Builders of injection moulding machines of 100 to 220 t sell them with automatic part removal. They need a five-axis servo take-out robot that bolts to their own pedestal over the fixed platen. It reaches into the open mould, takes the mouldings with the buyer's suction tool and the runner with a gripper of its own, and sets them down separately beside the machine. The mould earns nothing while it stands open, so speed in and out counts most. Mouldings are taken upright and laid flat outside.

The robot works round the clock in a warm moulding hall, inside the cell's interlocked fence. After a power failure or a stop, neither hand may sink or let go.

The maker is a machine-building shop that will make 200 a year. Its heavy mill travels 750 mm; a longer routing table takes light alloys only.

| Item | Target or limit |
|---|---|
| Mouldings and tool | 5 kg, centre up to 65 mm from the turning axis |
| Runner | 0.5 kg |
| Traverse | 1,600 mm, 1.5 m/s |
| Reach out from the traverse's front | mouldings 250 to 770 mm, runner 85 to 605 mm, 1.0 m/s |
| Lift | mouldings 900 mm, runner 950 mm, 3.0 m/s |
| Turn of mouldings | 90 degrees |
| Length, motion included | 2,800 mm |
| Height above the pedestal's face | 1,450 mm |
| Mass with pedestal | 320 kg |
| Supply | 220 V single phase, 2.2 kVA; air at 0.5 MPa |
| Pedestal | eight M12 screws: two rows 61 mm apart, 150 mm pitch |
| Tool | four M6 on a 54 mm square |
| Machine signals | EUROMAP 67 |
| Works cost without pedestal | US$ 9,000 |

## Design

**What the open mould asks**

To reach 3.0 m/s within 900 mm, I plan 12 m/s² at the tool: 3² / (2 × 12) = 0.375 m to speed up and as much to stop. Three cases size the robot:

- Lifting 5 kg out of the mould at 12 m/s².
- Both arms fully out at the far end of the traverse, which bends and twists the beam.
- The traverse running into its end at 1.5 m/s.

**Two hands within the length and height**

| Choice | Taken | Rejected, and why |
|---|---|---|
| Lift | two-stage telescope | Single stage: with the lift drive in the same place, the runner arm's upper belt clamp ends more than 1,500 mm above the pedestal's face. |
| Arms | both on one kick beam | A beam each: the second beam and arm take about 360 mm more, 2,900 mm in all. |
| Long drives | motor rides along a fixed toothed belt | Ball screw: with 25 mm lead it must turn at 3,600 rpm, and a 2 m screw whips far below that. |
| Traverse beam | closed tube | Open section of the same wall: about 50 times the twist. |
| Turning the mouldings | air cylinder | Sixth servo: only two positions are needed, and the cost aim does not bear another drive. |

Sharing rails has a price: the arms cannot pass each other, and the tool's face stays at least 160 mm outside the runner's jaws.

**A beam that must not twist**

The pedestal holds one end, so the load hangs about 1.2 m beyond its last screws. By weight estimates 135 kg travel. With both arms out, the product arm, runner arm and kick beam give 35 × 0.785 + 25 × 0.667 + 21 × 0.45 = 54 kg m, or 530 N m.

A steel tube of 125 × 100 mm with 12.5 mm wall has J = 12.5 × 10⁶ mm⁴. It twists 530,000 × 1,200 / (80,000 × 12.5 × 10⁶) = 0.6 mrad and sags about 0.6 mm. Both are steady errors that taught positions absorb.

The rails stand 82 mm apart, partly over the tube's rounded corners, so each needs welded pads. Three pads of 690 mm carry each rail, because the mill travels 750 mm. The twist puts 530 / 0.082 = 6.5 kN on a rail; one size 25 block bears 45.5 kN.

**Five belt drives**

Force is motor torque × 2π × 0.9 / belt travel per motor turn.

| Axis | Motor, ratio, pulley | Rated / peak force | Needed |
|---|---|---|---|
| Traverse | 400 W, 8:1, 30 teeth | 383 / 1,149 N | 135 kg × 2.8 m/s² = 378 N |
| Kicks | 200 W, 5:1, 20 teeth | 181 / 543 N | 35 kg × 5 m/s² = 175 N |
| Product lift | 750 W, 5:1, 30 teeth | 451 / 1,352 N | 265 N to hold, 552 N at 12 m/s² |
| Runner lift | 400 W, 5:1, 24 teeth | 299 / 898 N | 155 N to hold, at most 345 N at 12 m/s² |

The traverse belt is drawn to 600 N. Its two runs pull about 2 × 600 × cos 17° = 1.15 kN across the reducer's overhung shaft, so this reducer has a 16 mm shaft on taper roller bearings rated at 2,800 N.

At the traverse's ends the carriage brings ½ × 135 × 1.5² = 152 J, or about 160 J with the motor's rotor. Hydraulic absorbers of 310 J and 50 mm stroke take it, with 57 J more from the motor's peak thrust.

**Telescopes that double the stroke**

The motor moves the first stage 450 mm (475 for the runner). A belt round a pulley at each end of that stage is clamped to the carriage on one run and to the second stage on the other, so the tool moves twice as far and fast. The motor's belt then runs at only 1.5 m/s.

If the doubling belt breaks, a urethane buffer on the second stage meets a catch block 8 mm beyond the stroke. Both lift motors have spring-applied brakes.

Someone may be reaching into the mould below, so the catch must hold after a fall from full height. The product arm's second stage, loaded, then brings 11 × 9.8 × 0.47 = 51 J. The buffer is 40 mm high and should give about 14 mm, with a peak of 2 × 51 / 0.014 = 7.3 kN; a 20 mm one would give half as much and double the force. The load acts 18 mm behind the screws of the catch plate, whose front edge bears 15 mm before them. They pull 7.3 × 33 / 15 = 16 kN, or 3.2 kN on each of five M4, which yield at 5.6 kN in class 8.8. The plate, 15 mm thick, reaches 200 MPa of the 235 MPa that S235 bears; 6 mm on three screws would reach about 830 MPa. The catch block's four screws take 1.8 kN each in shear. The blow then reaches the first stage, which hangs on the lift belt and the motor's brake. Even the motor's peak is only 1.35 kN, so the brake may slip or the belt jump teeth, and the caught arm sink further. So the first stage needs a fall brake on the carriage, which would also cover a broken lift belt; it isn't in the model yet.

**Wrist and jaws**

The mouldings' weight tries to tip the upright tool, most of all while lifting: 5 × (9.8 + 12) × 0.065 = 7.1 N m. A 32 mm cylinder gives at least 363 N on a 22.5 mm lever, 8.2 N m. This is what limits the lift's acceleration. Adjustable screws set both end positions.

The runner's jaws close with 132 N on the piston, about 23 N at each tip (132 / 2 × 14 / 40). Crossed teeth bite into the runner.

**Light where it moves, plain where it stands**

Made in steel, the kick beam, stages and arm plates (28 kg of aluminium) would add 54 kg. At 200 a year, extrusion dies pay because one die serves both first stages and another both second stages.

| Pieces | Material | Process and what it asks |
|---|---|---|
| Traverse beam, pads | S355 | sawn, welded; seats milled after welding |
| Traverse carriage | S235, 15 mm | plasma-cut, drilled in a jig |
| Kick beam, stages, wrist tube | 6063-T6 | extruded; 2 mm of stock where rail seats are routed |
| Arm carriages, lift blocks, wrist pieces | 6061-T6 | milled |
| Guide angles, drive brackets | 6061-T6 | sawn from angle or tee extrusions, milled |
| Hood, trays, chain hangers | DC01 | laser-cut, bent |
| Belt jaws, axle nuts, catch plates | S235 | milled or sawn, zinc plated |
| Idlers | 11SMnPb30 | turned |
| Jaws' fingers, wrist link | C45 | profiled on the mill |
| Covers, beam caps | ABS | moulded with 1° draft |

Guides, motors, reducers, drives, belts, chains, cylinders and valves are bought.

**Lines and stops**

The control box rides on the carriage, behind the beam. Only eight lines then cross the traverse chain; a fixed box would send ten motor and encoder leads through it, besides the valves' lines. Its largest cable is 7 mm thick and bends at 55 mm, nearly eight diameters. Each kick chain carries six lines. The tool's lines continue through a lift chain and a duct inside the second stage.

On a stop the controller brakes every axis; 0.5 s later the drives lose torque and the lift brakes set. The two-coil valves and the self-holding vacuum ejector keep their state, so the jaws stay shut and the vacuum stays on while air lasts; a reservoir and check valve for a stopped compressor are still missing.

**Assembly and service**

1. Weld and machine the beam; fit rails, blocks, belt and carriage.
2. Lower the kick beam onto two 8 mm dowels. One enters a hole and the other a slot with 1 mm of room each way, so spacing errors cannot jam it.
3. Build each arm on a bench. Slide on the runner arm, then the product arm.
4. Fit control gear, chains and covers; tension the belts by their jack screws.

Notches in the second stages open on their blocks' grease nipples when the arms are up.

**Check against the brief**

| Target | Verdict |
|---|---|
| Mouldings, 5 kg at 65 mm | met: 8.2 against 7.1 N m at the wrist, 552 against 1,352 N at the lift |
| Runner, 0.5 kg | lift met up to 3,000 rpm: 345 against 898 N; grip to be tested |
| Traverse | 1,600 mm met; 4,800 rpm gives 1.5 m/s, thrust there open |
| Reach | met: 250 to 770 and 85 to 605 mm, 1.0 m/s |
| Lift | 900 and 950 mm met; 3.0 m/s met for mouldings, open for the runner |
| Turn | met: 90 degrees |
| Length | met: 2,538 of 2,800 mm, from the kick motors at home to the beam's far end |
| Height | met: 1,287 of 1,450 mm, arms raised |
| Mass | to be weighed: about 250 kg by estimate, which leaves 70 kg for the pedestal, or 34 kg at the specified 286 kg |
| Supply | 220 V and 0.5 MPa met; 2.2 kVA not shown: motors total 1,950 W before losses, draw over the cycle to be worked out and at peaks to be tested |
| Pedestal and tool screws | met: eight M12 at 61 × 150 mm, four M6 at 54 mm |
| EUROMAP 67 | socket for the machine's cable provided; pins to be checked against the standard |
| No sinking or letting go | brakes, two-coil valves and a self-holding ejector provided, air reserve missing; brakes must set before the torque goes; to be tested |
| Cost | not costed, quotes needed before release; shared dies, the air-driven wrist and sawn stock serve it |
| Round the clock, warm hall | not shown: guide, belt and cable life and the control box's heat are to be worked out |

Trade-offs, and points still open:

- Urethane bumpers on kicks and lifts take jogging speed and peak thrust, not a full-speed runaway; absorbers for that have to be sized.
- The catch is sized for a fall from full height, but how far its buffer gives is an estimate, and how far the first stage then slips against its belt and brake is unknown; the fall brake has to be added, and both need a drop test before release.
- The traverse and runner-lift motors run above their rated 3,000 rpm at top speed, where they give less than their rated torque. Their torque curves must show 378 and 345 N there, or larger motors go in.
- The other four reducers carry about 0.5 to 0.8 kN of steady belt pull on their overhung shafts; their radial ratings are still to be checked, and any that falls short gets taper rollers too.
- The guards', fence's and brakes' lines end on the interface board, where like plugs could be swapped. Each plug is therefore keyed to fit its own socket only, at the price of more kinds to stock.
- Five moulds for 200 robots a year are the weakest point of the cost case.

design.py (build123d, millimetres) builds the pieces and their assembly, and ends with product, the parts list, where each made piece names the folder of its shop programs. Its other words: bodies: what moves as one, the first standing still; joins: how the copies of a body hold; joints: a tree, each at 0 in the pose drawn; stops: copies that meet at the end of a range; loops: pins that close a linkage; couples: gears, screws, belts and cables; cables: drawn only; order: each copy with the way it comes from, and how far; show: about six seconds of the product at work; stands: false if it is held, hung or bolted down; mounted: what a wall, door or bench holds; yearly: how many are made in a year; spec: the ratings, loads, sizes and flows of such a product; drives: what moves each axis; tools: tool points with their payload. Part 1 of 5:

FILE: design.py
"""Five-servo take-out robot for injection moulding machines: a product arm and a runner arm on one kick beam.

x runs along the traverse beam and y along the kick beam, from the traverse beam's front face; heights count from just above that beam's underside.
It works inside the moulding cell's interlocked fence, so its belts and slides are open.
The pieces of an arm count x and y from the axis of its first stage; w is the distance from that axis away from the other arm.
"""

import math
from collections import defaultdict, namedtuple
from contextlib import contextmanager
from functools import cache

from build123d import *


# ---------------------------------------------------------------- ratings
MOUNT_HEIGHT = 215  # brings the raised wrist to z = 0; in use a pedestal holds the beam over the moulding machine and the arms reach down into the mould
PAYLOAD = 5  # with its centre up to 65 from the wrist's pivot
TRAVERSE_STROKE = 1600
KICK_RANGE = (-80, 440)  # product tool 250 to 770 from the beam, runner gripper 85 to 605
OVERRUN = 5  # from a software limit to its bumper or shock absorber
EFFICIENCY, OVERLOAD = 0.9, 3
AIR_PRESSURE = 0.5  # MPa

# ---------------------------------------------------------------- standard parts
PITCH = {3: 0.5, 4: 0.7, 5: 0.8, 6: 1, 8: 1.25, 10: 1.5, 12: 1.75, 20: 1.5, 33: 1.5}
CLEARANCE = {3: 3.4, 4: 4.5, 5: 5.5, 6: 6.6, 8: 9, 10: 11, 12: 13.5}
COUNTERBORE = {4: (7.5, 4.4), 5: (9.5, 5.4), 6: (11, 6.6), 8: (14, 8.6)}
CAP, BUTTON, SUNK = "ISO4762", "ISO7380", "ISO10642"
HEADS = {  # across, high, key
    CAP: {3: (5.5, 3, 2.5), 4: (7, 4, 3), 5: (8.5, 5, 4), 6: (10, 6, 5), 8: (13, 8, 6), 10: (16, 10, 8)},
    BUTTON: {3: (5.7, 1.65, 2), 4: (7.6, 2.2, 2.5), 5: (9.5, 2.75, 3), 8: (14, 4.4, 5)},
    SUNK: {6: (13.44, 3.72, 4), 8: (17.92, 4.96, 5)},
}
NUTS = {4: ("ISO4032", 7, 3.2), 5: ("ISO4032", 8, 4.7), 6: ("ISO4035", 10, 3), 12: ("ISO4035", 18, 6), 20: ("ISO4035", 30, 10)}
WASHER, END_WASHER = (8.4, 16, 1.6), (5.5, 25, 2)
SLIP, RUN, PRESS, BEARING_PRESS = 0.02, 0.03, 0.02, 0.01
LEAD_IN, SECTION_PLAY = 0.5, 0.3
DRAFT = 1  # degrees, on the moulded covers

# The arms' rails and blocks have the sizes of the low SSR-XW series. The traverse has six long NH-BL blocks, which bear 45.5 kN downward and upward.
Guide = namedtuple("Guide", "name width height screw seat block_w block_l block_h gap holes along depth")
GUIDE_15 = Guide("SSR15XW", 15, 12.5, 4, 7.2, 34, 57, 24, 4.5, 26, 26, 7)
GUIDE_25 = Guide("NH25BL", 23, 22, 6, 13, 48, 107, 36, 7, 35, 50, 6)
SEAT_STOCK, SHOULDER = 2, 3  # every rail seat is cut so deep, and leaves a datum shoulder at least so wide beside the rail
Rail = namedtuple("Rail", "guide start length first")
RAIL_PITCH = 60

# Motors and reducers have the usual 60 and 80 mm servo flanges
Flange = namedtuple("Flange", "side pilot circle shaft key reducer_screw motor_screw reducer_l grams")
FLANGE_60 = Flange(60, 50, 70, 14, 5, 5, 4, 62, 1200)
FLANGE_80 = Flange(80, 70, 90, 20, 6, 6, 5, 75, 2600)
HEAVY_60 = FLANGE_60._replace(shaft=16)  # the same frame with taper roller bearings, for the pull of the traverse belt on its overhung pulley
# The motors are rated at 3000 rpm and may run at 6000; rpm is what an axis asks at its top speed.
# Through 8:1 the traverse's 135 kg are 12 kg cm2, 21 times its high-inertia rotor; its drive allows 30.
Motor = namedtuple("Motor", "name flange shaft length watts torque brake grams ratio rpm reducer")
KICK_MOTOR = Motor("Kick", FLANGE_60, 14, 80, 200, 0.64, False, 900, 5, 3000, "Reducer 60")
TRAVERSE_MOTOR = Motor("Traverse", HEAVY_60, 14, 108, 400, 1.27, False, 1400, 8, 4800, "Traverse reducer")
RUNNER_MOTOR = Motor("Runner lift", FLANGE_60, 14, 138, 400, 1.27, True, 1900, 5, 3750, "Reducer 60")
PRODUCT_MOTOR = Motor("Product lift", FLANGE_80, 19, 145, 750, 2.39, True, 3400, 5, 3000, "Reducer 80")
MOTOR_FLANGE, MOTOR_SHAFT = 8, 28
ENCODER_PLUG, POWER_PLUG = 15, 31  # from the motor's rear end
PLUG = (20, 9, 12)

# ---------------------------------------------------------------- belts: HTD 5M with steel cords
# The drive belts are drawn to 600 N on the traverse, 450 N on the product lift and 300 N on the other axes
BELT_PITCH, BELT_W, BELT_BACK, BELT_TOOTH, PITCH_LINE = 5, 25, 1.7, 2.1, 0.57
BELT_AIR = 0.3  # a belt is drawn this far off its pulley except where it bears
DRIVE_WALL, BELT_PLANE = 12, 35  # from the reducer's flange
PULLEY_SPAN, PULLEY_RIM = (14, 49.2), 1.2
IDLER_D, IDLER_L, IDLER_SPAN = 60, 28, 39  # 60 is the least that this belt's back may run on; the idlers tuck in under the pulley
IDLER_START = BELT_PLANE - DRIVE_WALL - IDLER_L / 2
BEARING_6901, BEARING_698 = (12, 24, 6), (8, 19, 6)
RACES = {BEARING_6901: (15.84, 16.4), BEARING_698: (11.5, 12.05)}
BUSH_COLLAR, BUSH_FOOT, END_PLAY = 15.5, 20, 0.1
CLAMP_L, CLAMP_W, CLAMP_BASE = 40, 46, 6
CLAMP_SCREWS, TENSION_TRAVEL = ((-15, 15), (-18, 18)), 8
ANCHOR_CAP, TENSION_CAP = 5, 13
BELT_TOP = CLAMP_BASE + BELT_BACK
JACK_Z, LUG_X, LUG_L, LUG_H, LUG_SCREWS = BELT_TOP + TENSION_CAP / 2, 38, 16, 22, (-15, 15)
GROOVE_W, GROOVE_DEPTH = 3, 2.2
IDLER_RISE = BELT_TOP + IDLER_D / 2
STOP_L, STOP_W, STOP_SCREWS, STOP_AXIS = 40, 18, (-20, -33), 12
BUMPER_D, BUMPER_L, BUMPER_STUD = 14, 12, 8  # on the kicks and lifts, which stop under control, or by their dynamic and holding brakes
SWITCH, SWITCH_SCREWS, SWITCH_SEAT = (30, 17, 25), (-9, 9), 15


def tip_radius(teeth):
    return round(teeth * BELT_PITCH / math.tau - PITCH_LINE, 2)


# ---------------------------------------------------------------- traverse beam
LENGTH, CAP_L = 2456, 18
BEAM_W, BEAM_H, BEAM_TOP = 125, 100, 93
BEAM_WALL = 12.5  # a stock wall of hot-finished hollow section, EN 10210
BEAM_R = 1.5 * BEAM_WALL
BEAM_MID, BEAM_BOTTOM = BEAM_TOP - BEAM_H / 2, BEAM_TOP - BEAM_H
PAD_T, PAD_Y = 4, (-13.5, 16.5)  # welded on under each rail, counted from the rail's middle toward the other rail
PAD_L, PAD_PITCH = 690, 12 * RAIL_PITCH  # three to a rail, each within the mill's travel
FOOT_PAD = ((130, 640), (17.5, BEAM_W - 17.5))  # welded on for the pedestal
RAIL_Z = BEAM_TOP + PAD_T
CAP_SPIGOT, CAP_RING, CAP_SCREW, CAP_PROUD, COVER_WALL = 18, 2.6, 9, 2, 3
CAP_SCREW_Z = (BEAM_MID - 20, BEAM_MID + 20)
PEDESTAL_HOLES = ((160, 310, 460, 610), (32, BEAM_W - 32))  # M12
TRAVERSE_RAIL = Rail(GUIDE_25, 20, 2130, 15)
TRAVERSE_RAIL_Y = (21.5, BEAM_W - 21.5)
TRAVERSE_BLOCK_X = (172, 290, 408)  # the first pair takes most of the kick beam's moment
TRAVERSE_BELT_X, TRAVERSE_BELT_L = 2297, 2275  # tensioned at the far end, by a clamp just beyond the idlers' reach
DOG_X, DOG_Y, DOG_BOTTOM = (245, 335), (140, 160), 25
DOG_SCREWS = ((257, 290, 323), sum(DOG_Y) / 2)
# Without any braking the carriage brings 160 J to an end. A shock absorber takes that in 50 mm with about 5 kN; rails, belt and chain leave room for its stroke.
ABSORBER_D, ABSORBER_L, ABSORBER_STROKE, ABSORBER_BUTTON, ABSORBER_NUT = 33, 189, 50, (25, 8), (40, 6)
MOUNT_Z, MOUNT_HALF, MOUNT_SCREWS = (-106, -66), (36, DOG_SCREWS[1] - BEAM_W), ((-26, 26), (-96, -76))  # from the absorber's button
Zone = namedtuple("Zone", "name x z travel screws")  # a switch in the dog reads a cam on the beam over this travel
ZONES = (Zone("Take", 270, 65, (-10, 100), 2), Zone("Drop", 310, 43, (600, TRAVERSE_STROKE + 10), 6))
CAM_W, CAM_T, CAM_GAP, BARREL, BARREL_NUT = 20, 8, 3, (12, 45), (17, 4)
TRAY_X, TRAY_Y, TRAY_Z, TRAY_T = (790, 1965), 290, -5, 3  # behind the beam
TRAY_SCREWS = (range(815, 1965, 188), 19)
TRAY_BACK, TRAY_LIP = 30, 42
EARTH_X, EARTH_LUG = 860, (15, 1.2)
SOCKETS, AIR_INLET_X = {"Mains socket": 820, "Signal socket": 875, "Pendant socket": 930, "Fence socket": 985}, 1030
SOCKET_Z, SOCKET_D, SOCKET_SCREWS = 22, 22, (-16, 16)

# ---------------------------------------------------------------- traverse carriage and kick beam
CARRIAGE_Z, CARRIAGE_T, BLOCK_SINK = RAIL_Z + GUIDE_25.block_h, 15, 0.6
DECK = CARRIAGE_Z + CARRIAGE_T
CARRIAGE_OUTLINE = [(40, -40, 6), (122, -40, 6), (122, -9, 6), (440, -9, 6), (452, 20, 6), (612, 20, 6), (612, 142, 6), (440, 142, 6), (400, 175, 6),
                    (330, 175, 10), (330, 500, 10), (262, 500, 10), (262, 175, 10), (110, 175, 10), (110, 500, 10), (40, 500, 10)]
DRIVE_X, DRIVE_Z, DRIVE_WINDOW = 527, 190, ((456, 598), (41, 99))
DRIVE_Y = BEAM_W / 2 + BELT_PLANE
DRIVE_HALF, DRIVE_TOP, DRIVE_SKIRT, DRIVE_FOOT = 58, 35, 120.5, (37.5, 10)
DRIVE_FOOT_SCREWS, PULLEY_COVER_SCREWS = ((-45, 45), (12, 28)), (-40, 40)
PULLEY_COVER_HALF, PULLEY_COVER_Y, PULLEY_COVER_BEVEL = 68, (25, 101), (18, 16)
KICK_X, KICK_Y, KICK_Z = (45, 118), (-945, 165), (DECK, DECK + 150)
KICK_RECESS_X, KICK_RECESS_Z = 108, (179, 186, 230, 249)
KICK_CELLS = (((53, 100), (162, 218)), ((53, 102), (226, 288)))
KICK_RAIL = Rail(GUIDE_15, -906, 996, 18)
KICK_RAIL_Z = (169, 284)
KICK_BOLTS, KICK_DOWELS = ((62, 90), (-24, 148)), (70, (-1, 126))
KICK_DOWEL, DOWEL_FLOAT = 8, 1  # the front dowel locates the kick beam; the rear one keeps it square, in a slot with this room each way along it
KICK_BELT_X, KICK_BELT_Y, KICK_BELT_L = 95, 122, 1050
KICK_STOP_Z, KICK_DOG_W = 257, 130
KICK_TRAY_X, KICK_TRAY_Y, KICK_TRAY_Z, KICK_TRAY_LIP = -56, (-875, 100), 151, 22
KICK_TRAY_SCREWS = (range(-850, 100, 185), 176)
END_PLATE_T, END_PLATE_SCREWS = 5, ((62, 98), (155, 293))
END_COVER_Y, END_COVER_BOTTOM, END_COVER_PLAY, END_COVER_SCREW_Y, END_COVER_SCREW_Z = (-958, -929), 108, 0.4, -936, (174, 262)
END_WINDOWS = ([(68, 275), (104, 275), (104, 232), (68, 205)], [(68, 196), (104, 223), (104, 157), (68, 157)])
GUARD_Y, GUARD_BOTTOM, GUARD_SCREWS = (-927, -872, -823), 111, (81.5, (-905, -850))
GUARD_T = 2

# ---------------------------------------------------------------- control box
HOOD_X, HOOD_T, HOOD_CREASE, HOOD_LEAN, HOOD_BOTTOM = (15, 330), 1.2, 334, 14, DECK + 1
HOOD_PROFILE = [(105, HOOD_BOTTOM), (105, 422), (235, 422), (355, 385), (520, 385), (520, HOOD_BOTTOM)]
HOOD_RADII, WELD_GAP = (8, 120, 120, 8), 0.1
HOOD_MOUTH = [(0, 186), (42, 186, 2), (42, 302, 2), (68, 302, 2), (68, 327, 2), (121, 327, 2), (121, DECK), (0, DECK)]  # close round the kick beam
HOSE_NOTCH, LEAD_NOTCH, TRIM_T, TRIM_LIP = ((252, 292), 250), ((238, 258), 188), 1.5, 4
VENTS, VENT_W = (((264, 490), 259), ((252, 490), 244), ((240, 490), 229)), 5
HOOD_SCREW_Y, HOOD_SCREW_Z, HOOD_SLOT_TOP = {1: (122, 480), -1: (200, 480)}, 166, 190
NOSE_X, NOSE_Y, NOSE_Z, NOSE_NOTCH = (186, 324), 70, (268, 317), ((242, 302), 190)
CHASSIS_T, CHASSIS_Y, CHASSIS_TONGUE, CHASSIS_WALL, CHASSIS_TAB = 5, (178, 512), (190, 109), 333, 178
CHASSIS_X = (HOOD_X[0] + HOOD_T, HOOD_X[1] - HOOD_T - 0.5)
CHASSIS_TABS_Y, CHASSIS_SCREWS = ((109, 215), (295, 512)), ((75, 299), (232, 490))
FLOOR = DECK + CHASSIS_T
GROMMET_AT, GROMMET_HOLE = (215, 215), 70
CHASSIS_EARTH, HOOD_EARTH = (205, (340, 375)), (200, 235)
FAN_AT, FAN_SCREWS = (265, 290), (-35.75, 35.75)
Unit = namedtuple("Unit", "width depth")
CONTROLLER, SMALL_DRIVE, LARGE_DRIVE = Unit(40, 110), Unit(40, 130), Unit(60, 165)
UNIT_H, UNIT_Z, UNIT_SCREWS = 150, 257, (-70, 70)
CONTROLLER_Y, DRIVE_AT = 202, {"Product kick": 252, "Runner kick": 302, "Traverse": 352, "Runner lift": 402, "Product lift": 462}  # 10 apart
# The fan draws air in through the floor and the left vents, up between the drives, and through the right vents past the supply.
INTAKE_X, INTAKE_Y, INTAKE_W, UNIT_GAP = (122, 178), range(266, 500, 16), 8, 10
DIN_X, DIN_Y, DIN_SCREWS = 280, (246, 410), (252, 392)
BREAKER_Y, CONTACTOR_Y, SUPPLY_Y, SAFETY_Y = 276, 319, 365, 398
FILTER_AT, FILTER_SCREWS = (290, 160), (-38, 38)
RESISTOR_AT, RESISTOR_SCREWS = (296, 380), (-76, 76)  # outside the hood, under the carriage, which spreads its heat
REGULATOR_AT, REGULATOR_SCREWS = (272, 89), (-23, 23)
BOARD_AT, BOARD_SIZE, BOARD_T, BOARD_LIFT = (255, 460), (130, 96), 1.6, 16
BOARD_HOLES, STANDOFF_D = ((-57, 57), (-43, 43)), 4.2
BOARD_PLUGS = {"machine": (-33, -42), "guards": (-2, -42), "pendant": (21, -42), "fence": (40, -42), "zones": (-26, -32), "safety": (-2, -32), "supply": (58, -29), "coil": (58, -13), "brakes": (58, 3),
               "resistor": (59, 17), "mirror": (59, 29), "fan": (45, 42), "air": (34, 42), "controller": (0, 41), "Runner": (-60, -17), "Product": (-60, 16)}
FILTER, RESISTOR, BREAKER, CONTACTOR, SUPPLY, SAFETY = (44, 40), (60, 30), (36, 70), (45, 80), (40, 110), (22.5, 100)  # wide, high

# ---------------------------------------------------------------- cable chains
Chain = namedtuple("Chain", "name pitch width height radius")
TRAVERSE_CHAIN, WIDE_CHAIN, SLIM_CHAIN = Chain("Traverse", 40, 72, 24, 55), Chain("Wide", 45, 60, 30, 80), Chain("Slim", 45, 32, 30, 80)
CHAIN_WALL, CHAIN_BAR, CHAIN_PIN, CHAIN_END, CHAIN_SCREW, CHAIN_PAD = 5, 3, 8, 42, 33, 1
TRAVERSE_CHAIN_Y, TRAVERSE_CHAIN_X, TRAVERSE_LINKS = 215, (1130, 330), 26  # its cables are 7 thick at most and bend at 7.5 diameters or more
KICK_CHAIN_X, KICK_CHAIN_W, KICK_LINKS = -20, 210, 16
LIFT_CHAIN_X, LIFT_CHAIN_R = 55, 80

# ---------------------------------------------------------------- arms
Arm = namedtuple("Arm", "name out y stroke motor teeth lift_w edge cover_w wing chain chain_w chain_z links bracket_top kick_chain_y tube_z")
PRODUCT = Arm("Product", -1, -283, 900, PRODUCT_MOTOR, 30, 108, 163, 52, -260, WIDE_CHAIN, 87, (555, 958), 18, 1006, -715, 507)
RUNNER = Arm("Runner", 1, -165, 950, RUNNER_MOTOR, 24, 95, 135, 52, -240, SLIM_CHAIN, 48, (495, 962), 17, 984, -133, 424)
ARMS = (PRODUCT, RUNNER)
ARM_X = 207
PLATE_BACK = KICK_X[1] + GUIDE_15.block_h - ARM_X
PLATE_FRONT, PLATE_Z = PLATE_BACK + 15, (150, 420)
KICK_BLOCK_W, KICK_DRIVE_W, KICK_DRIVE_Z = (-18, 100), 85, 366
KICK_DRIVE_X = KICK_BELT_X - BELT_PLANE - ARM_X
BRACKET_HALF, BRACKET_Z, BRACKET_ROOF, BRACKET_SCREWS = 60, (310, 410), 14, (-30, 30)
SHELF_T, SHELF_SCREWS = 5, (-102, (60, 110))
SHELF_OUTLINE = [(-257, 168, 3), (-257, 196, 3), (-196, 196, 3), (-80, 122, 3), (-80, 50, 3), (-147, 50, 3), (-147, 112, 10), (-204, 168, 10)]
LIFT_Z, LIFT_BLOCK_Z, LIFT_BLOCK_W, LIFT_BLOCK_SCREW_Z = 462, (345, 410, 528), 26, 360
POST_D, POST_WALL = 10, 2.5
STAGE_X, STAGE_W, STAGE_Z = 27, 23, (135, 1273)
STAGE_VOID = (21, 16)
STAGE_RAIL = Rail(GUIDE_15, 194, 1020, 30)
STAGE_BLOCK_Z = (260, 400)
LIFT_BELT_Z, LIFT_BELT_L, LIFT_DOG_Z = 166, 1100, (202, 242)
UP_SWITCH_AT, UP_POST_L = (42, 372), 27  # it reads a flag on the second stage, so it knows where the tool is whatever the belts do
FLAG_X, FLAG_W, FLAG_T, FLAG_SCREWS = (32, 62), 50, 2, (-8, 8)
ANGLE_LEG, ANGLE_TIP, ANGLE_HALF, ANGLE_SCREWS, ANGLE_SCREW_W = 8, 18, 105, (-80, 0, 80), -40
ANGLE_DOWEL, ANGLE_DOWELS, ANGLE_SLOT_DEPTH = 6, (-60, 60), 12  # one locates the angle in a hole; the other keeps the arm plumb, in a slot along it
ANGLE_Z = sum(STAGE_BLOCK_Z) / 2
BLOCK_TOP = STAGE_W + GUIDE_15.block_h
INNER_EDGE = BLOCK_TOP + ANGLE_LEG
DOUBLING_Z, DOUBLING_R, DOUBLING_W, DOUBLING_BELT_W = (165, 1242.5), tip_radius(30), (24.5, 39.5), 15
DOUBLING_L, DOUBLING_COLLAR, DOUBLING_TRAVEL, AXLE_HOLE = 18, 3, 6, 8.5
AXLE_NUT, AXLE_JACKS, STAGE_CAP_T, STAGE_CAP_SPIGOT = (38, 14, 20), (-12, 12), 3, 8  # two jack screws draw the upper axle up
AXLE_JACK_W = STAGE_VOID[1] - AXLE_NUT[1] / 2
DOUBLING_BACK = DOUBLING_R + BELT_BACK
FINGER_FACE = DOUBLING_BACK + 2 * BELT_AIR
JAW_T, JAW_L, JAW_W, JAW_HEEL, JAW_SCREW_W, JAW_SCREWS = 4, 70, (24, 46.5), 40, 43, (-25, -10, 10, 25)
JAW_GROOVE = (JAW_W[0], DOUBLING_W[1] - 0.2)
FINGER_Z, FINGER_X, FINGER_SCREWS = 760, 65, (-17.5, 17.5)
SLIDE_BLOCK_Z = (298, 425)
SLIDE_RAIL = Rail(GUIDE_15, 260, 690, 15)
SLIDE_WEB = (STAGE_X + GUIDE_15.block_h, STAGE_X + GUIDE_15.block_h + 8)
SLIDE_X, SLIDE_W, SLIDE_WALL, SLIDE_Z = (31, 71), 21, 3, (182, 1020)
SLIDE_SCREW_X = sum(SLIDE_WEB) / 2
DUCT_X = (SLIDE_WEB[1], SLIDE_X[1] - 2.5)
DUCT_WINDOW, GREASE_NOTCH = 8, (10, 33)  # with the arm raised, two notches open on the nipples of the second stage's blocks
CATCH_L, CATCH_H, CATCH_GROOVE, CATCH_GAP = 36, 20, (17, 10), 8  # the second stage's own end stop
BUFFER, BUFFER_X, CATCH_PLATE_T, CATCH_SCREWS = (18, 32, 40), 39, 15, (-16, -8, 0, 8, 16)  # for the 7.3 kN of a fall from full height
HANGER_T, HANGER_H, HANGER_BEVEL, HANGER_SCREW_Z, HANGER_TABS = 2, 200, (50, 55), (-192, -100), (-183, -112)
TIE_HOLE, TIE_MOUNT, TIE_MOUNT_Z = (36, 842), (19, 4.5), 194  # for cable ties: a hole in the runner's hanger, a mount on the product arm's front
FOOT_Z, FOOT_W, FOOT_LOWER, FOOT_SEAT = (42, 122, 255), 17.5, 41, 39
FOOT_SCREW_W, FOOT_SCREW_Z, TOOL_SCREW_Z = (-9, 9), (200, 240), (53, 69, 112)
COVER_POST_AT, COVER_POST = (70, 180), (7, 75, 8)  # a hexagon spacer under the screw in the cover's front: across, long, stud
COVER_FRONT = PLATE_FRONT + COVER_POST[1] + COVER_WALL + 0.5
COVER_Z, WING_Z, COVER_R, COVER_SCREW_Z = (155, 538), 416, 8, (215, 385)
COVER_BEVEL, WING_SLOPE, WING_NOTCH, COVER_LIP = (16, 19), (30, 4, 29), (-148, 462), (13, 236, 352)
VALVES_Z, VALVES_SIZE, VALVES_SCREWS = 245, (60, 100, 62), (-43, 43)
VALVES_END, VALVES_LANE, VALVES_PORTS, FOOT_T = 36, 25, range(7, 53, 9), 3.5

# ---------------------------------------------------------------- wrist and gripper
TUBE_Z, TUBE_VOID = (-137, 122), (21, 20)
PIVOT, PIVOT_D, WRIST_STROKE, LINK_L, LINK_T, LINK_PIN = (-22, -180), 8, 45, 40, 8, 6
LINK_BUSH, BUSH_PRESS = 8, 0.05  # a dry-running bush to ISO 3547 in each eye of the link
CRANK_REACH = WRIST_STROKE / 2
CRANK = CRANK_REACH / math.cos(math.radians(45))
CRANK_PIN = (PIVOT[0] + CRANK_REACH, PIVOT[1] - CRANK_REACH)
ROD_PIN = (0, CRANK_PIN[1] + math.sqrt(LINK_L**2 - CRANK_PIN[0] ** 2))
FORK_TOP, FORK_BRIDGE, FORK_GAP, FORK_R = -80, -147, 19.05, 14
FORK_SCREWS = ((-14, 14), (-112, -129))
FLIP_HALF, FLIP_FACE, FLIP_H, LINK_SLOT, SHIM = 18.5, 15, 21, 12, 0.5
SPACER_L = 2 * (FLIP_HALF - BEARING_698[2])
TOOL_PLATE, TOOL_PLATE_T, TOOL_HOLES, TOOL_PLATE_SCREWS = 70, 10, (-27, 27), ((-11, 11), (-15, 15))
WRIST_BORE, WRIST_ROD, WRIST_CYLINDER = 32, 10, (36, 125)
WRIST_PISTON, WRIST_NOSE, CLEVIS_D, FITTING_L = (-46, -34), 14, 18, 22
WRIST_SHOULDER, WRIST_SPARE = FORK_TOP + 12, 2.5  # room for the lock nut; stroke that is left beyond each stop screw
FLIP_STOP_X, FLIP_STOP_REACH, FLIP_STOP_OUT = (-23, 23), 31.5, 11  # from the pivot along the tool plate, and from the fork to the plate's back
WRIST_PORT_Z, TOOL_PORT_Z, SWITCH_NOSE = (27, -60), -118, 8
WRIST_SWITCH_Z = (sum(WRIST_PISTON) / 2, sum(WRIST_PISTON) / 2 + WRIST_STROKE)  # beside the piston at 0 and at 90 degrees
TUBE_HOLES = ((7, (68, 84)), (9, (-57, -32)))  # in the tube's front
STEM_X, STEM, STEM_Z, STEM_SCREWS, GRIP_BORE = -20, 30, (-70, 46), (-9, 9), 20
HOLDER_X, HOLDER_W, HOLDER_TOP = -50, 20, 76
GRIP_PISTON, GRIP_ROD = (-44, -34), 8
GRIP_PORT_Z, GRIP_SENSOR_Z = (30, 2), -36  # the sensor lies beside the piston
GRIP_SENSOR_L, GRIP_SENSOR_SCREWS, GRIP_SENSOR_TRAVEL = 44, (-14, 14), 4
HOUSING_HALF, HOUSING_H, HOUSING_BORE, HOUSING_SCREWS = 26, 36, 17, ((-7, 7), (-11, 11))
FINGER_PIN = 4
FINGER_PIVOT, FINGER_ARM, FINGER_REACH, FINGER_T, GRIP_STROKE, NOSE_D = (20, -100), 14, 40, 8, 6, 6
TIP_L, TIP_W, TIP_FACE, TOOTH_PITCH, TOOTH_DEPTH = 20, 18, 16, 4, 1.6  # a wide tip with crossed teeth
TOOTH_ROWS = ([TOOTH_PITCH * k - FINGER_REACH for k in (1, 2, 3)], [TOOTH_PITCH * (k - 1.5) for k in range(4)])
FINGER_OPEN = round(2 * math.degrees(math.asin(GRIP_STROKE / 2 / FINGER_ARM)), 2)
SPOOL_Z = FINGER_PIVOT[1] - GRIP_STROKE / 2
SPOOL_D, SPOOL_NECK, SPOOL_GROOVE, SPOOL_HEAD, SPOOL_FOOT = 16, 5, 6.1, 18, 2.5

RIGHT, LEFT, REAR, FRONT, UP, DOWN = (1, 0, 0), (-1, 0, 0), (0, 1, 0), (0, -1, 0), (0, 0, 1), (0, 0, -1)
CUT = Mode.SUBTRACT
STANDING = (Align.CENTER, Align.CENTER, Align.MIN)


# ================================================================ features
def grid(xs=0, ys=0, zs=0):
    """Every point of a rectangular pattern; a plain number stands for one row."""
    xs, ys, zs = (v if hasattr(v, "__iter__") else (v,) for v in (xs, ys, zs))
    return [Vector(x, y, z) for x in xs for y in ys for z in zs]


def both(half, middle=0):
    return (middle - half, middle + half)


def shifted(values, by):
    return tuple(v + by for v in values)


def side(arm, *ws):
    """y in the arm's frame, from distances outboard."""
    return tuple(arm.out * w for w in ws)


def frame(origin, z, x):
    return Plane(origin, x_dir=x, z_dir=z).location


def placed(where, spots):
    return [(where * Pos(spot)).position for spot in spots]


def turned(where, way):
    return (where * Pos(way)).position - where.position


def facing(spots, way):
    return [Plane(spot, z_dir=way).location for spot in spots]


def slab(xs, ys, zs, mode=Mode.ADD):
    with Locations([tuple(sum(span) / 2 for span in (xs, ys, zs))]):
        Box(*(abs(b - a) for a, b in (xs, ys, zs)), mode=mode)


def oblong(us, vs, radius=0):
    return [(us[0], vs[0], radius), (us[1], vs[0], radius), (us[1], vs[1], radius), (us[0], vs[1], radius)]


def prism(axis, corners, span, mode=Mode.ADD, taper=0):
    """A polygon extruded along an axis; a third number rounds that corner. With a taper it narrows on its way."""
    plane = {"X": Plane.YZ.offset(span[0]), "Y": Plane.XZ.offset(-span[0]), "Z": Plane.XY.offset(span[0])}[axis]
    with BuildSketch(plane) as sketch:
        Polygon(*[corner[:2] for corner in corners], align=None)
        for u, v, *radius in corners:
            if any(radius):
                fillet(sketch.vertices().sort_by_distance((u, v, 0))[0], *radius)
    way = Vector({"X": RIGHT, "Y": REAR, "Z": UP}[axis]) * math.copysign(1, span[1] - span[0])
    with BuildPart() as body:
        extrude(sketch.sketch, abs(span[1] - span[0]), dir=way)
        if taper:
            draft(body.faces().filter_by(lambda face: abs(face.normal_at().dot(way)) < 0.5), Plane(plane.origin, z_dir=way), taper)
    add(body.part, mode=mode)


def drafted(length):
    return length * math.tan(math.radians(DRAFT))


def lathe(profile):
    """A profile of (diameter, z) turned about z."""
    with BuildSketch(Plane.XZ) as sketch:
        Polygon(*[(d / 2, z) for d, z in profile], align=None)
    revolve(sketch.sketch, Axis.Z)


def bent(path, thickness, radii):
    """The section of a bent sheet that lies to the left of a path; radii are inside radii."""
    ways = [(Vector(*b) - Vector(*a)).normalized() for a, b in zip(path, path[1:])]
    near, far = [], []
    for point, before, after, radius in zip(path, ways[:1] + ways, ways + ways[-1:], (0, *radii, 0)):
        mitre = Vector(-before.Y - after.Y, before.X + after.X) * (thickness / (1 + before.dot(after)))
        left = before.cross(after).Z > 0
        near.append((*point, radius and radius + thickness * left))
        far.append((point[0] + mitre.X, point[1] + mitre.Y, radius and radius + thickness * (not left)))
    return near + far[::-1]


def rounds(d, spots, way, length, mode=Mode.ADD):
    with Locations(*facing(spots, way)):
        Cylinder(d / 2, length, align=STANDING, mode=mode)


def bores(d, spots, way, depth):
    rounds(d, spots, way, depth, CUT)


def clears(size, spots, way, depth):
    bores(CLEARANCE[size], spots, way, depth)


def taps(size, spots, way, depth, blind=False):
    """Tapped holes; a blind one is drilled three pitches deeper."""
    bores(size, spots, way, depth)
    if blind:
        bores(round(size - PITCH[size] + 0.01, 1), spots, way, depth + 3 * PITCH[size])


def counterbores(size, spots, way, depth):
    clears(size, spots, way, depth)
    bores(COUNTERBORE[size][0], spots, way, COUNTERBORE[size][1])


def countersinks(size, spots, way, depth, sunk=0.1):
    clears(size, spots, way, depth)
    mouth = HEADS[SUNK][size][0] / 2 + sunk
    with Locations(*facing(spots, way)):
        Cone(mouth, 1, mouth - 1, align=STANDING, mode=CUT)


def slot(a, b, width, way, depth):
    a, b = Vector(a), Vector(b)
    with BuildSketch(Plane((a + b) / 2, x_dir=b - a, z_dir=way)) as sketch:
        SlotCenterToCenter((b - a).length, width)
    extrude(sketch.sketch, depth, mode=CUT)


def lead_in(d, spots, way):
    """Chamfers the mouths of bores."""
    with Locations(*facing(spots, way)):
        Cone(d / 2 + LEAD_IN, d / 2 - LEAD_IN, 2 * LEAD_IN, align=STANDING, mode=CUT)


# ================================================================ patterns that two pieces share
def rail_holes(rail):
    return range(rail.start + rail.first, rail.start + rail.length, RAIL_PITCH)


def block_holes(guide, centres):
    return [v for centre in centres for v in both(guide.holes / 2, centre)]


def traverse_block_screws(z):
    return grid([x for centre in TRAVERSE_BLOCK_X for x in both(GUIDE_25.along / 2, centre)], block_holes(GUIDE_25, TRAVERSE_RAIL_Y), z)


def rail_span(rail):
    return (rail.start, rail.start + rail.length)


def shoulder(edge):
    """Across a datum shoulder, from the middle of the rail or block that it locates."""
    return (edge, edge + math.copysign(SHOULDER, edge))


def flange_holes(flange, z):
    corner = both(round(flange.circle / 2 * math.sqrt(0.5), 2))
    return grid(corner, corner, z)


def idler_spots(drop):
    return grid(both(IDLER_SPAN), -drop, DRIVE_WALL)


def belt_lean(teeth, drop):
    """How far, in radians, the belt leans in on its way from the pulley to an idler."""
    return math.atan2(drop, IDLER_SPAN) - math.acos((tip_radius(teeth) + BELT_BACK + IDLER_D / 2) / math.hypot(IDLER_SPAN, drop))


def drive_holes(flange, drop, where=Location()):
    """The reducer's pilot bore and screw holes and the idlers' threads in a drive's wall."""
    way = turned(where, DOWN)
    bores(flange.pilot, placed(where, grid(zs=DRIVE_WALL)), way, DRIVE_WALL)
    lead_in(flange.pilot, placed(where, grid()), -way)
    clears(flange.reducer_screw, placed(where, flange_holes(flange, DRIVE_WALL)), way, DRIVE_WALL)
    taps(8, placed(where, idler_spots(drop)), way, DRIVE_WALL)


def belt_holes(where, length):
    """Where the anchor, the tension clamp and its lug are screwed to a belt's beam."""
    clamps = grid((*shifted(CLAMP_SCREWS[0], length - CLAMP_L / 2), CLAMP_L / 2), CLAMP_SCREWS[1])
    return placed(where, clamps + grid(CLAMP_L / 2 - LUG_X, LUG_SCREWS))


def stop_holes(*wheres):
    return [spot for where in wheres for spot in placed(where, grid(STOP_SCREWS))]


def chain_screws(chain, middle=0):
    return both(chain.width / 2 - 2 * CHAIN_WALL, middle)


def chain_holes(chain, where):
    return placed(where, grid(-CHAIN_SCREW, chain_screws(chain)))


LIFT_BLOCK_T = DRIVE_WALL - BELT_PLANE - PLATE_FRONT
STOP_GAP = OVERRUN + BUMPER_L
TRAVERSE_DROP = DRIVE_Z - BEAM_TOP - IDLER_RISE
KICK_DROP = KICK_DRIVE_Z - KICK_Z[1] - IDLER_RISE
TRAVERSE_BELT = frame((TRAVERSE_BELT_X, BEAM_W / 2, BEAM_TOP), UP, LEFT)
KICK_BELT = frame((KICK_BELT_X, KICK_BELT_Y, KICK_Z[1]), UP, FRONT)
TRAVERSE_DRIVE = frame((DRIVE_X, DRIVE_Y, DRIVE_Z), FRONT, RIGHT)
ABSORBERS = (frame((DOG_X[0] - OVERRUN, DOG_SCREWS[1], BEAM_MID), RIGHT, DOWN), frame((DOG_X[1] + TRAVERSE_STROKE + OVERRUN, DOG_SCREWS[1], BEAM_MID), LEFT, UP))
KICK_SHOULDERS = [shifted(shoulder(-GUIDE_15.width / 2), z) for z in KICK_RAIL_Z]
KICK_STOPS = (frame((KICK_X[1], PRODUCT.y - KICK_DOG_W - KICK_RANGE[1] - STOP_GAP, KICK_STOP_Z), RIGHT, REAR),
              frame((KICK_X[1], RUNNER.y + KICK_DOG_W - KICK_RANGE[0] + STOP_GAP, KICK_STOP_Z), RIGHT, FRONT))
CHASSIS_LUGS = [frame(spot, UP, way) for spot, way in zip(grid(*CHASSIS_EARTH, FLOOR), (FRONT, RIGHT))]
BEAM_LUG = frame((EARTH_X, BEAM_W + TRAY_T, TRAY_SCREWS[1]), REAR, LEFT)
HOOD_LUG = frame((HOOD_EARTH[0], HOOD_PROFILE[-1][0] - HOOD_T, HOOD_EARTH[1]), FRONT, UP)
CAP_SCREW_X = (CAP_L + CAP_SCREW, LENGTH - CAP_L - CAP_SCREW)
KICK_RUN_Z = KICK_TRAY_Z + TRAY_T + WIDE_CHAIN.height / 2
KICK_CHAIN_R = (BRACKET_Z[1] + SHELF_T + CHAIN_PAD + WIDE_CHAIN.height / 2 - KICK_RUN_Z) / 2
KICK_CHAIN_HEAD = KICK_CHAIN_X - ARM_X
LIFT_CHAIN_FOOT = LIFT_CHAIN_X - 2 * LIFT_CHAIN_R
POST_L = -BELT_PLANE - LIFT_CHAIN_FOOT - WIDE_CHAIN.height / 2
HANGER_X = LIFT_CHAIN_X + WIDE_CHAIN.height / 2 + CHAIN_PAD


def lift_drop(arm):
    return arm.lift_w - STAGE_W - IDLER_RISE


def lift_drive(arm):
    return frame((-BELT_PLANE, arm.out * arm.lift_w, LIFT_Z), RIGHT, (0, 0, -arm.out))


def lift_belt(arm):
    return frame((0, arm.out * STAGE_W, LIFT_BELT_Z), (0, arm.out, 0), UP)


def lift_stops(arm):
    return (frame((-STAGE_X, 0, LIFT_DOG_Z[0] - STOP_GAP), LEFT, UP), frame((-STAGE_X, 0, LIFT_DOG_Z[1] + arm.stroke / 2 + STOP_GAP), LEFT, DOWN))


def arm_dogs(arm):
    """The blocks on an arm's carriage that meet the bumpers of the kick and of the lift."""
    return (frame((PLATE_BACK, arm.out * KICK_DOG_W, KICK_STOP_Z), LEFT, (0, arm.out, 0)), frame((PLATE_FRONT, 0, LIFT_DOG_Z[0]), RIGHT, DOWN))


def lift_block_screws(arm, x, z):
    return grid(x, side(arm, *shifted(BRACKET_SCREWS, KICK_DRIVE_W)), z)


def hanger_screws(arm, w):
    return grid(SLIDE_SCREW_X, arm.out * w, shifted(HANGER_SCREW_Z, arm.bracket_top))


def duct_window(arm):
    return (arm.bracket_top + HANGER_TABS[0] + 5, arm.bracket_top + HANGER_TABS[1] - 5)


def catch_z(arm):
    return SLIDE_Z[1] - BUFFER[2] - arm.stroke / 2 - CATCH_GAP - CATCH_L / 2


def through_screws(arm):
    """Those that pass the first stage from behind, into the second stage's blocks and its catch."""
    return grid(-STAGE_X, block_holes(GUIDE_15, (0,)), block_holes(GUIDE_15, (*SLIDE_BLOCK_Z, catch_z(arm))))


def grease_z(arm):
    return shifted(SLIDE_BLOCK_Z, -arm.out * (GUIDE_15.block_l / 2 + 3))


def flag_screws(arm, w):
    return grid(SLIDE_SCREW_X, arm.out * w, shifted(FLAG_SCREWS, UP_SWITCH_AT[1]))


def mount_screws(y):
    return grid(MOUNT_SCREWS[0], y, MOUNT_SCREWS[1])


def cam_screws(zone, y):
    first, last = zone.x + zone.travel[0] + 20, zone.x + zone.travel[1] - 20
    return grid([first + n * (last - first) / (zone.screws - 1) for n in range(zone.screws)], y, zone.z)


def socket_screws(y):
    return grid([x + dx for x in SOCKETS.values() for dx in SOCKET_SCREWS], y, SOCKET_Z)


def resistor_screws(z):
    return grid(RESISTOR_AT[0], shifted(RESISTOR_SCREWS, RESISTOR_AT[1]), z)


def flip_stops(out):
    """The screws that stop the tool plate upright and flat: where they stand so far out of the fork, and the way in."""
    back = FLIP_STOP_OUT - FLIP_FACE - out
    return [(grid(FLIP_STOP_X, PIVOT[0] + back, PIVOT[1] + FLIP_STOP_REACH), REAR), (grid(FLIP_STOP_X, PIVOT[0] + FLIP_STOP_REACH, PIVOT[1] + back), UP)]


def cover_post(arm, x):
    return grid(x, arm.out * COVER_POST_AT[0], COVER_POST_AT[1])


def valves_w(arm):
    return arm.edge - 1 - VALVES_SIZE[0] / 2


ROOF_Z = BRACKET_Z[1] - BRACKET_ROOF / 2


# ================================================================ traverse beam
@cache
def make_traverse_beam():
    with BuildPart() as beam:
        with BuildSketch(Plane.YZ.offset(CAP_L)):
            with Locations((BEAM_W / 2, BEAM_MID)):
                RectangleRounded(BEAM_W, BEAM_H, BEAM_R)
                RectangleRounded(BEAM_W - 2 * BEAM_WALL, BEAM_H - 2 * BEAM_WALL, BEAM_R - BEAM_WALL, mode=CUT)
        extrude(amount=LENGTH - 2 * CAP_L)
        taps(6, grid(rail_holes(TRAVERSE_RAIL), TRAVERSE_RAIL_Y, BEAM_TOP), DOWN, BEAM_WALL)
        taps(5, belt_holes(TRAVERSE_BELT, TRAVERSE_BELT_L), DOWN, BEAM_WALL)
        taps(12, grid(*PEDESTAL_HOLES, BEAM_BOTTOM), UP, BEAM_WALL)
        taps(8, [spot for where in ABSORBERS for spot in placed(where, mount_screws(-MOUNT_HALF[1]))], FRONT, BEAM_WALL)
        taps(6, [spot for zone in ZONES for spot in cam_screws(zone, BEAM_W)], FRONT, BEAM_WALL)
        taps(5, grid((*TRAY_SCREWS[0], EARTH_X), BEAM_W, TRAY_SCREWS[1]), FRONT, BEAM_WALL)
        taps(4, grid(CAP_SCREW_X, BEAM_W, CAP_SCREW_Z), FRONT, BEAM_WALL)
        taps(4, grid(CAP_SCREW_X, BEAM_W / 2, BEAM_BOTTOM), UP, BEAM_WALL)
    return beam.part


@cache
def make_rail_pad():
    """Bridges the tube's corner. Its seat and shoulder are cut when the beam is welded and straightened."""
    ends = both(PAD_L / 2)
    with BuildPart() as pad:
        slab(ends, PAD_Y, (0, PAD_T + SEAT_STOCK))
        slab(ends, (PAD_Y[0], GUIDE_25.width / 2), (PAD_T, PAD_T + SEAT_STOCK), CUT)
        clears(6, grid(shifted(range(TRAVERSE_RAIL.first, PAD_L, RAIL_PITCH), -PAD_L / 2), 0, PAD_T), DOWN, PAD_T)
    return pad.part


@cache
def make_foot_pad():
    with BuildPart() as pad:
        slab(*FOOT_PAD, (BEAM_BOTTOM - PAD_T, BEAM_BOTTOM))
        clears(12, grid(*PEDESTAL_HOLES, BEAM_BOTTOM), DOWN, PAD_T)
    return pad.part


@cache
def make_absorber_mount():
    high, deep = MOUNT_HALF
    with BuildPart() as mount:
        slab(both(high), both(deep), MOUNT_Z)
        bores(ABSORBER_D + 0.5, grid(zs=MOUNT_Z[0]), UP, MOUNT_Z[1] - MOUNT_Z[0])
        counterbores(8, mount_screws(deep), FRONT, 2 * deep)
    return mount.part


def zone_cam(zone):
    with BuildPart() as cam:
        slab(shifted(zone.travel, zone.x), (BEAM_W, BEAM_W + CAM_T), both(CAM_W / 2, zone.z))
        countersinks(6, cam_screws(zone, BEAM_W + CAM_T), FRONT, CAM_T)
    return cam.part


@cache
def make_take_cam():
    return zone_cam(ZONES[0])


@cache
def make_drop_cam():
    return zone_cam(ZONES[1])


def cap_body(inset=0):
    with BuildPart() as body:
        prism("Z", oblong(*(both(v / 2 + CAP_PROUD - inset) for v in (BEAM_H, BEAM_W)), BEAM_R + CAP_PROUD - inset), (0, CAP_L - inset), taper=DRAFT)
        fillet(body.edges().group_by(Axis.Z)[-1], 5 - inset)
    return body.part


def cap_moulding():
    skin = CAP_L - COVER_WALL
    high, wide = (v / 2 - BEAM_WALL - SECTION_PLAY + drafted(skin) for v in (BEAM_H, BEAM_W))
    with BuildPart() as cap:
        add(cap_body())
        add(cap_body(COVER_WALL), mode=CUT)
        with BuildPart():
            prism("Z", oblong(both(high), both(wide), 6.5), (skin, -CAP_SPIGOT), taper=DRAFT)
            prism("Z", oblong(both(high - CAP_RING), both(wide - CAP_RING), 6.5 - CAP_RING), (skin, -CAP_SPIGOT), CUT, -DRAFT)
        fillet([e for e in cap.edges().filter_by_position(Axis.Z, *both(0.01, skin)) if abs(e.center().X) < high + 1 and abs(e.center().Y) < wide + 1], 0.8)
    return cap.part

@cache
def make_beam_cap():
    with BuildPart() as cap:
        add(cap_moulding())
        bores(4.3, grid(shifted(CAP_SCREW_Z, -BEAM_MID), BEAM_W / 2, -CAP_SCREW), FRONT, BEAM_W / 2)  # the tips of three screws pin it
        bores(4.3, grid(-BEAM_H / 2, 0, -CAP_SCREW), RIGHT, BEAM_H)
    return cap.part


@cache
def make_traverse_tray():
    with BuildPart() as tray:
        prism("X", bent([(BEAM_W, TRAY_BACK), (BEAM_W, TRAY_Z), (TRAY_Y, TRAY_Z), (TRAY_Y, TRAY_LIP)], TRAY_T, (TRAY_T, TRAY_T)), TRAY_X)
        clears(5, grid((*TRAY_SCREWS[0], EARTH_X), BEAM_W, TRAY_SCREWS[1]), REAR, TRAY_T)
        clears(4, chain_holes(TRAVERSE_CHAIN, Pos(TRAVERSE_CHAIN_X[0], TRAVERSE_CHAIN_Y, TRAY_Z)), UP, TRAY_T)
        bores(SOCKET_D + 0.4, grid(SOCKETS.values(), TRAY_Y, SOCKET_Z), FRONT, TRAY_T)
        taps(3, socket_screws(TRAY_Y), FRONT, TRAY_T)
        bores(12.4, grid(AIR_INLET_X, TRAY_Y, SOCKET_Z), FRONT, TRAY_T)
    return tray.part


# ================================================================ belt ends, idlers and stops, shared by all axes
def tension_slots(depth):
    """Two screws pass these slots and lock the clamp to the beam once the belt is tight."""
    for y in CLAMP_SCREWS[1]:
        slot(*grid(both(TENSION_TRAVEL / 2), y), CLEARANCE[5], UP, depth)


def clamp_base(holes):
    with BuildPart() as base:
        prism("Z", oblong(both(CLAMP_L / 2), both(CLAMP_W / 2), 2), (0, CLAMP_BASE))
        for k in range(CLAMP_L // BELT_PITCH):
            x = (k + 0.5) * BELT_PITCH - CLAMP_L / 2
            slot(*grid(x, both(BELT_W / 2), CLAMP_BASE), GROOVE_W, DOWN, GROOVE_DEPTH)
        holes(5, grid(*CLAMP_SCREWS), UP, CLAMP_BASE)
    return base.part


@cache
def make_anchor_base():
    return clamp_base(clears)


@cache
def make_tension_base():
    with BuildPart() as base:
        add(clamp_base(taps))
        tension_slots(CLAMP_BASE)
    return base.part


@cache
def make_anchor_cap():
    with BuildPart() as cap:
        slab(both(CLAMP_L / 2), both(CLAMP_W / 2), (0, ANCHOR_CAP))
        clears(5, grid(*CLAMP_SCREWS), UP, ANCHOR_CAP)
    return cap.part


@cache
def make_tension_cap():
    with BuildPart() as cap:
        slab(both(CLAMP_L / 2), both(CLAMP_W / 2), (0, TENSION_CAP))
        clears(5, grid(*CLAMP_SCREWS), UP, TENSION_CAP)
        tension_slots(TENSION_CAP)
        taps(6, grid(-CLAMP_L / 2, 0, TENSION_CAP / 2), RIGHT, 20, blind=True)
    return cap.part


@cache
def make_tension_lug():
    with BuildPart() as lug:
        slab(both(LUG_L / 2), both(CLAMP_W / 2), (0, LUG_H))
        counterbores(5, grid(0, LUG_SCREWS, LUG_H), DOWN, LUG_H)
        clears(6, grid(-LUG_L / 2, 0, JACK_Z), RIGHT, LUG_L)
    return lug.part


def bearing_bore(length, first=0):
    """The inside of a roller on two 6901 bearings, as (diameter, z) from its top down."""
    _, outer, width = BEARING_6901
    seat, web = outer - BEARING_PRESS, outer - 3
    return [(seat + 1, length), (seat, length - 0.5), (seat, length - width), (web, length - width), (web, first + width), (seat, first + width), (seat, 0.5), (seat + 1, 0)]


@cache
def make_idler():
    with BuildPart() as idler:
        lathe([(IDLER_D - 1, 0), (IDLER_D, 0.5), (IDLER_D, IDLER_L - 0.5), (IDLER_D - 1, IDLER_L), *bearing_bore(IDLER_L)])
    return idler.part


def bush(collar, length, foot):
    journal, top = BEARING_6901[0] - SLIP, collar + length + END_PLAY
    base = [(foot, 0), (foot, collar - 1.5), (BUSH_COLLAR, collar - 1.5)] if foot else [(BUSH_COLLAR, 0)]
    with BuildPart() as axle:
        lathe([(8.4, 0), *base, (BUSH_COLLAR, collar), (journal, collar), (journal, top - 0.4), (journal - 0.8, top), (8.4, top)])
    return axle.part


@cache
def make_idler_bush():
    return bush(IDLER_START, IDLER_L, BUSH_FOOT)


@cache
def make_doubling_bush():
    return bush(DOUBLING_COLLAR, DOUBLING_L - DOUBLING_COLLAR + 0.5, 0)


@cache
def make_stop_block():
    with BuildPart() as block:
        slab((-STOP_L, 0), both(STOP_W / 2), (0, STOP_W))
        counterbores(5, grid(STOP_SCREWS, 0, STOP_W), DOWN, STOP_W)
        taps(6, grid(zs=STOP_AXIS), LEFT, BUMPER_STUD + 1, blind=True)
    return block.part


# ================================================================ traverse carriage
@cache
def make_traverse_carriage():
    with BuildPart() as plate:
        prism("Z", CARRIAGE_OUTLINE, (CARRIAGE_Z, DECK))
        prism("Z", oblong(*DRIVE_WINDOW, 3), (CARRIAGE_Z, DECK), CUT)
        countersinks(6, traverse_block_screws(DECK), DOWN, CARRIAGE_T, BLOCK_SINK + 0.1)
        countersinks(8, grid(*DOG_SCREWS, DECK), DOWN, CARRIAGE_T)
        clears(10, grid(*KICK_BOLTS, DECK), DOWN, CARRIAGE_T)
        bores(KICK_DOWEL, grid(*KICK_DOWELS, DECK), DOWN, CARRIAGE_T)
        taps(6, grid(shifted(DRIVE_FOOT_SCREWS[0], DRIVE_X), shifted(DRIVE_FOOT_SCREWS[1], DRIVE_Y), DECK) + grid(*CHASSIS_SCREWS, DECK), DOWN, CARRIAGE_T)
        taps(4, grid(shifted(REGULATOR_SCREWS, REGULATOR_AT[0]), REGULATOR_AT[1], DECK) + resistor_screws(DECK), DOWN, CARRIAGE_T)
        taps(4, chain_holes(TRAVERSE_CHAIN, Pos(TRAVERSE_CHAIN_X[1], TRAVERSE_CHAIN_Y, DECK)), DOWN, CARRIAGE_T)
        clears(6, sum(floor_screws(), []), DOWN, CHASSIS_T + CARRIAGE_T)  # room for the tips of screws in the chassis
    return plate.part


@cache
def make_traverse_dog():
    with BuildPart() as dog:
        slab(DOG_X, DOG_Y, (DOG_BOTTOM, CARRIAGE_Z))
        taps(8, grid(*DOG_SCREWS, CARRIAGE_Z), DOWN, 17, blind=True)
        bores(BARREL[0] + 0.5, [(zone.x, DOG_Y[0], zone.z) for zone in ZONES], REAR, DOG_Y[1] - DOG_Y[0])
    return dog.part


def drive_bracket_section():
    skirt, foot, reach = DRIVE_SKIRT - DRIVE_Z, DECK - DRIVE_Z, -DRIVE_FOOT[0]
    top = foot + DRIVE_FOOT[1]
    return [(skirt, 0), (foot, 0), (foot, reach), (top, reach), (top, 0, 1), (DRIVE_TOP, 0), (DRIVE_TOP, DRIVE_WALL), (skirt, DRIVE_WALL)]


@cache
def make_traverse_drive_bracket():
    top = DECK + DRIVE_FOOT[1] - DRIVE_Z
    with BuildPart() as bracket:
        prism("X", drive_bracket_section(), both(DRIVE_HALF))
        drive_holes(FLANGE_60, TRAVERSE_DROP)
        clears(6, grid(DRIVE_FOOT_SCREWS[0], top, [-v for v in DRIVE_FOOT_SCREWS[1]]), FRONT, DRIVE_FOOT[1])
        taps(4, grid(PULLEY_COVER_SCREWS, DRIVE_TOP, DRIVE_WALL / 2), FRONT, 8, blind=True)
    return bracket.part


def pulley_cover_body(inset=0):
    (front, rear), (back, down), bottom = PULLEY_COVER_Y, PULLEY_COVER_BEVEL, DECK + 1
    top, front, half = DRIVE_Z + DRIVE_TOP + COVER_WALL - inset, front + inset, PULLEY_COVER_HALF - inset
    lean, mitre, rear = drafted(top - bottom), 0.6 * inset, rear + inset
    with BuildPart() as body:
        prism("X", [(front, bottom), (front + lean, top - down + mitre, 8 - inset), (front + back - mitre, top, 8 - inset), (rear, top), (rear + lean, bottom)], both(half))
        prism("Y", [(-half, bottom), (lean - half, top), (half - lean, top), (half, bottom)], (front, rear + lean), Mode.INTERSECT)
        fillet([e for e in body.edges() if abs(e.center().X) > 1 and e.center().Y < rear - 1 and e.center().Z > bottom + 1], 4.5 - inset)
    return body.part


@cache
def make_pulley_cover():
    with BuildPart() as cover:
        add(pulley_cover_body())
        add(pulley_cover_body(COVER_WALL), mode=CUT)
        clears(4, grid(PULLEY_COVER_SCREWS, DRIVE_Y - DRIVE_WALL / 2, DRIVE_Z + DRIVE_TOP), UP, COVER_WALL)
    return cover.part


# ================================================================ kick beam
def kick_section():
    """As extruded, with stock on the rails' face."""
    back, face, (bottom, top), (a, b, c, d) = KICK_X[0], KICK_X[1] + SEAT_STOCK, KICK_Z, KICK_RECESS_Z
    outline = [(back, bottom, 2), (face, bottom, 1), (face, a, 1), (KICK_RECESS_X, b, 2), (KICK_RECESS_X, c, 2), (face, d, 1), (face, top, 1), (back, top, 2)]
    return outline, [oblong(*cell, 3) for cell in KICK_CELLS]


def dowel_seats():
    """In the kick beam's underside: the front dowel's hole, and both centres of the rear one's slot."""
    x, (front, rear) = KICK_DOWELS
    return Vector(x, front, KICK_Z[0]), grid(x, both(DOWEL_FLOAT, rear), KICK_Z[0])


@cache
def make_kick_beam():
    (back, face), (bottom, top) = KICK_X, KICK_Z
    outline, cells = kick_section()
    floor, roof = KICK_CELLS[0][1][0] - bottom, top - KICK_CELLS[1][1][1]
    hole, slot_ends = dowel_seats()
    with BuildPart() as beam:
        prism("Y", outline, KICK_Y)
        for cell in cells:
            prism("Y", cell, KICK_Y, CUT)
        slab((face, face + SEAT_STOCK), KICK_Y, KICK_Z, CUT)
        for span in KICK_SHOULDERS:
            slab((face, face + SEAT_STOCK), rail_span(KICK_RAIL), span)
        taps(4, grid(face, rail_holes(KICK_RAIL), KICK_RAIL_Z), LEFT, 10, blind=True)
        taps(10, grid(*KICK_BOLTS, bottom), UP, floor)
        bores(KICK_DOWEL + SLIP, [hole], UP, floor)
        slot(*slot_ends, KICK_DOWEL + SLIP, UP, floor)
        chamfer([edge for edge in beam.edges().group_by(Axis.Z)[0] if min((edge.center() - spot).length for spot in (hole, *slot_ends)) < KICK_DOWEL], LEAD_IN)
        taps(5, grid(*GUARD_SCREWS, bottom), UP, floor)
        taps(5, [p for p in belt_holes(KICK_BELT, KICK_BELT_L) if p.X < KICK_BELT_X], DOWN, roof)
        taps(5, [p for p in belt_holes(KICK_BELT, KICK_BELT_L) if p.X > KICK_BELT_X], DOWN, roof + 1, blind=True)
        taps(5, stop_holes(*KICK_STOPS), LEFT, face - KICK_CELLS[1][0][1])
        taps(5, grid(back, *KICK_TRAY_SCREWS), RIGHT, KICK_CELLS[0][0][0] - back)
        taps(5, grid(END_PLATE_SCREWS[0], KICK_Y[0], END_PLATE_SCREWS[1]), REAR, 12, blind=True)
        taps(4, grid(face, END_COVER_SCREW_Y, END_COVER_SCREW_Z), LEFT, 8, blind=True)
    return beam.part


@cache
def make_kick_tray():
    bottom = KICK_TRAY_Z
    with BuildPart() as tray:
        path = [(KICK_TRAY_X, bottom + KICK_TRAY_LIP), (KICK_TRAY_X, bottom), (KICK_X[0], bottom), (KICK_X[0], KICK_TRAY_SCREWS[1] + 12)]
        prism("Y", bent(path, TRAY_T, (TRAY_T - 0.5, TRAY_T - 0.5)), KICK_TRAY_Y)
        clears(5, grid(KICK_X[0], *KICK_TRAY_SCREWS), LEFT, TRAY_T)
        for arm in ARMS:
            clears(4, chain_holes(WIDE_CHAIN, frame((KICK_CHAIN_X, arm.kick_chain_y, bottom), UP, (0, arm.out, 0))), UP, TRAY_T)
    return tray.part


@cache
def make_end_plate():
    with BuildPart() as plate:
        prism("Y", oblong(KICK_X, KICK_Z, 3), (-END_PLATE_T, 0))
        clears(5, grid(END_PLATE_SCREWS[0], -END_PLATE_T, END_PLATE_SCREWS[1]), REAR, END_PLATE_T)
    return plate.part
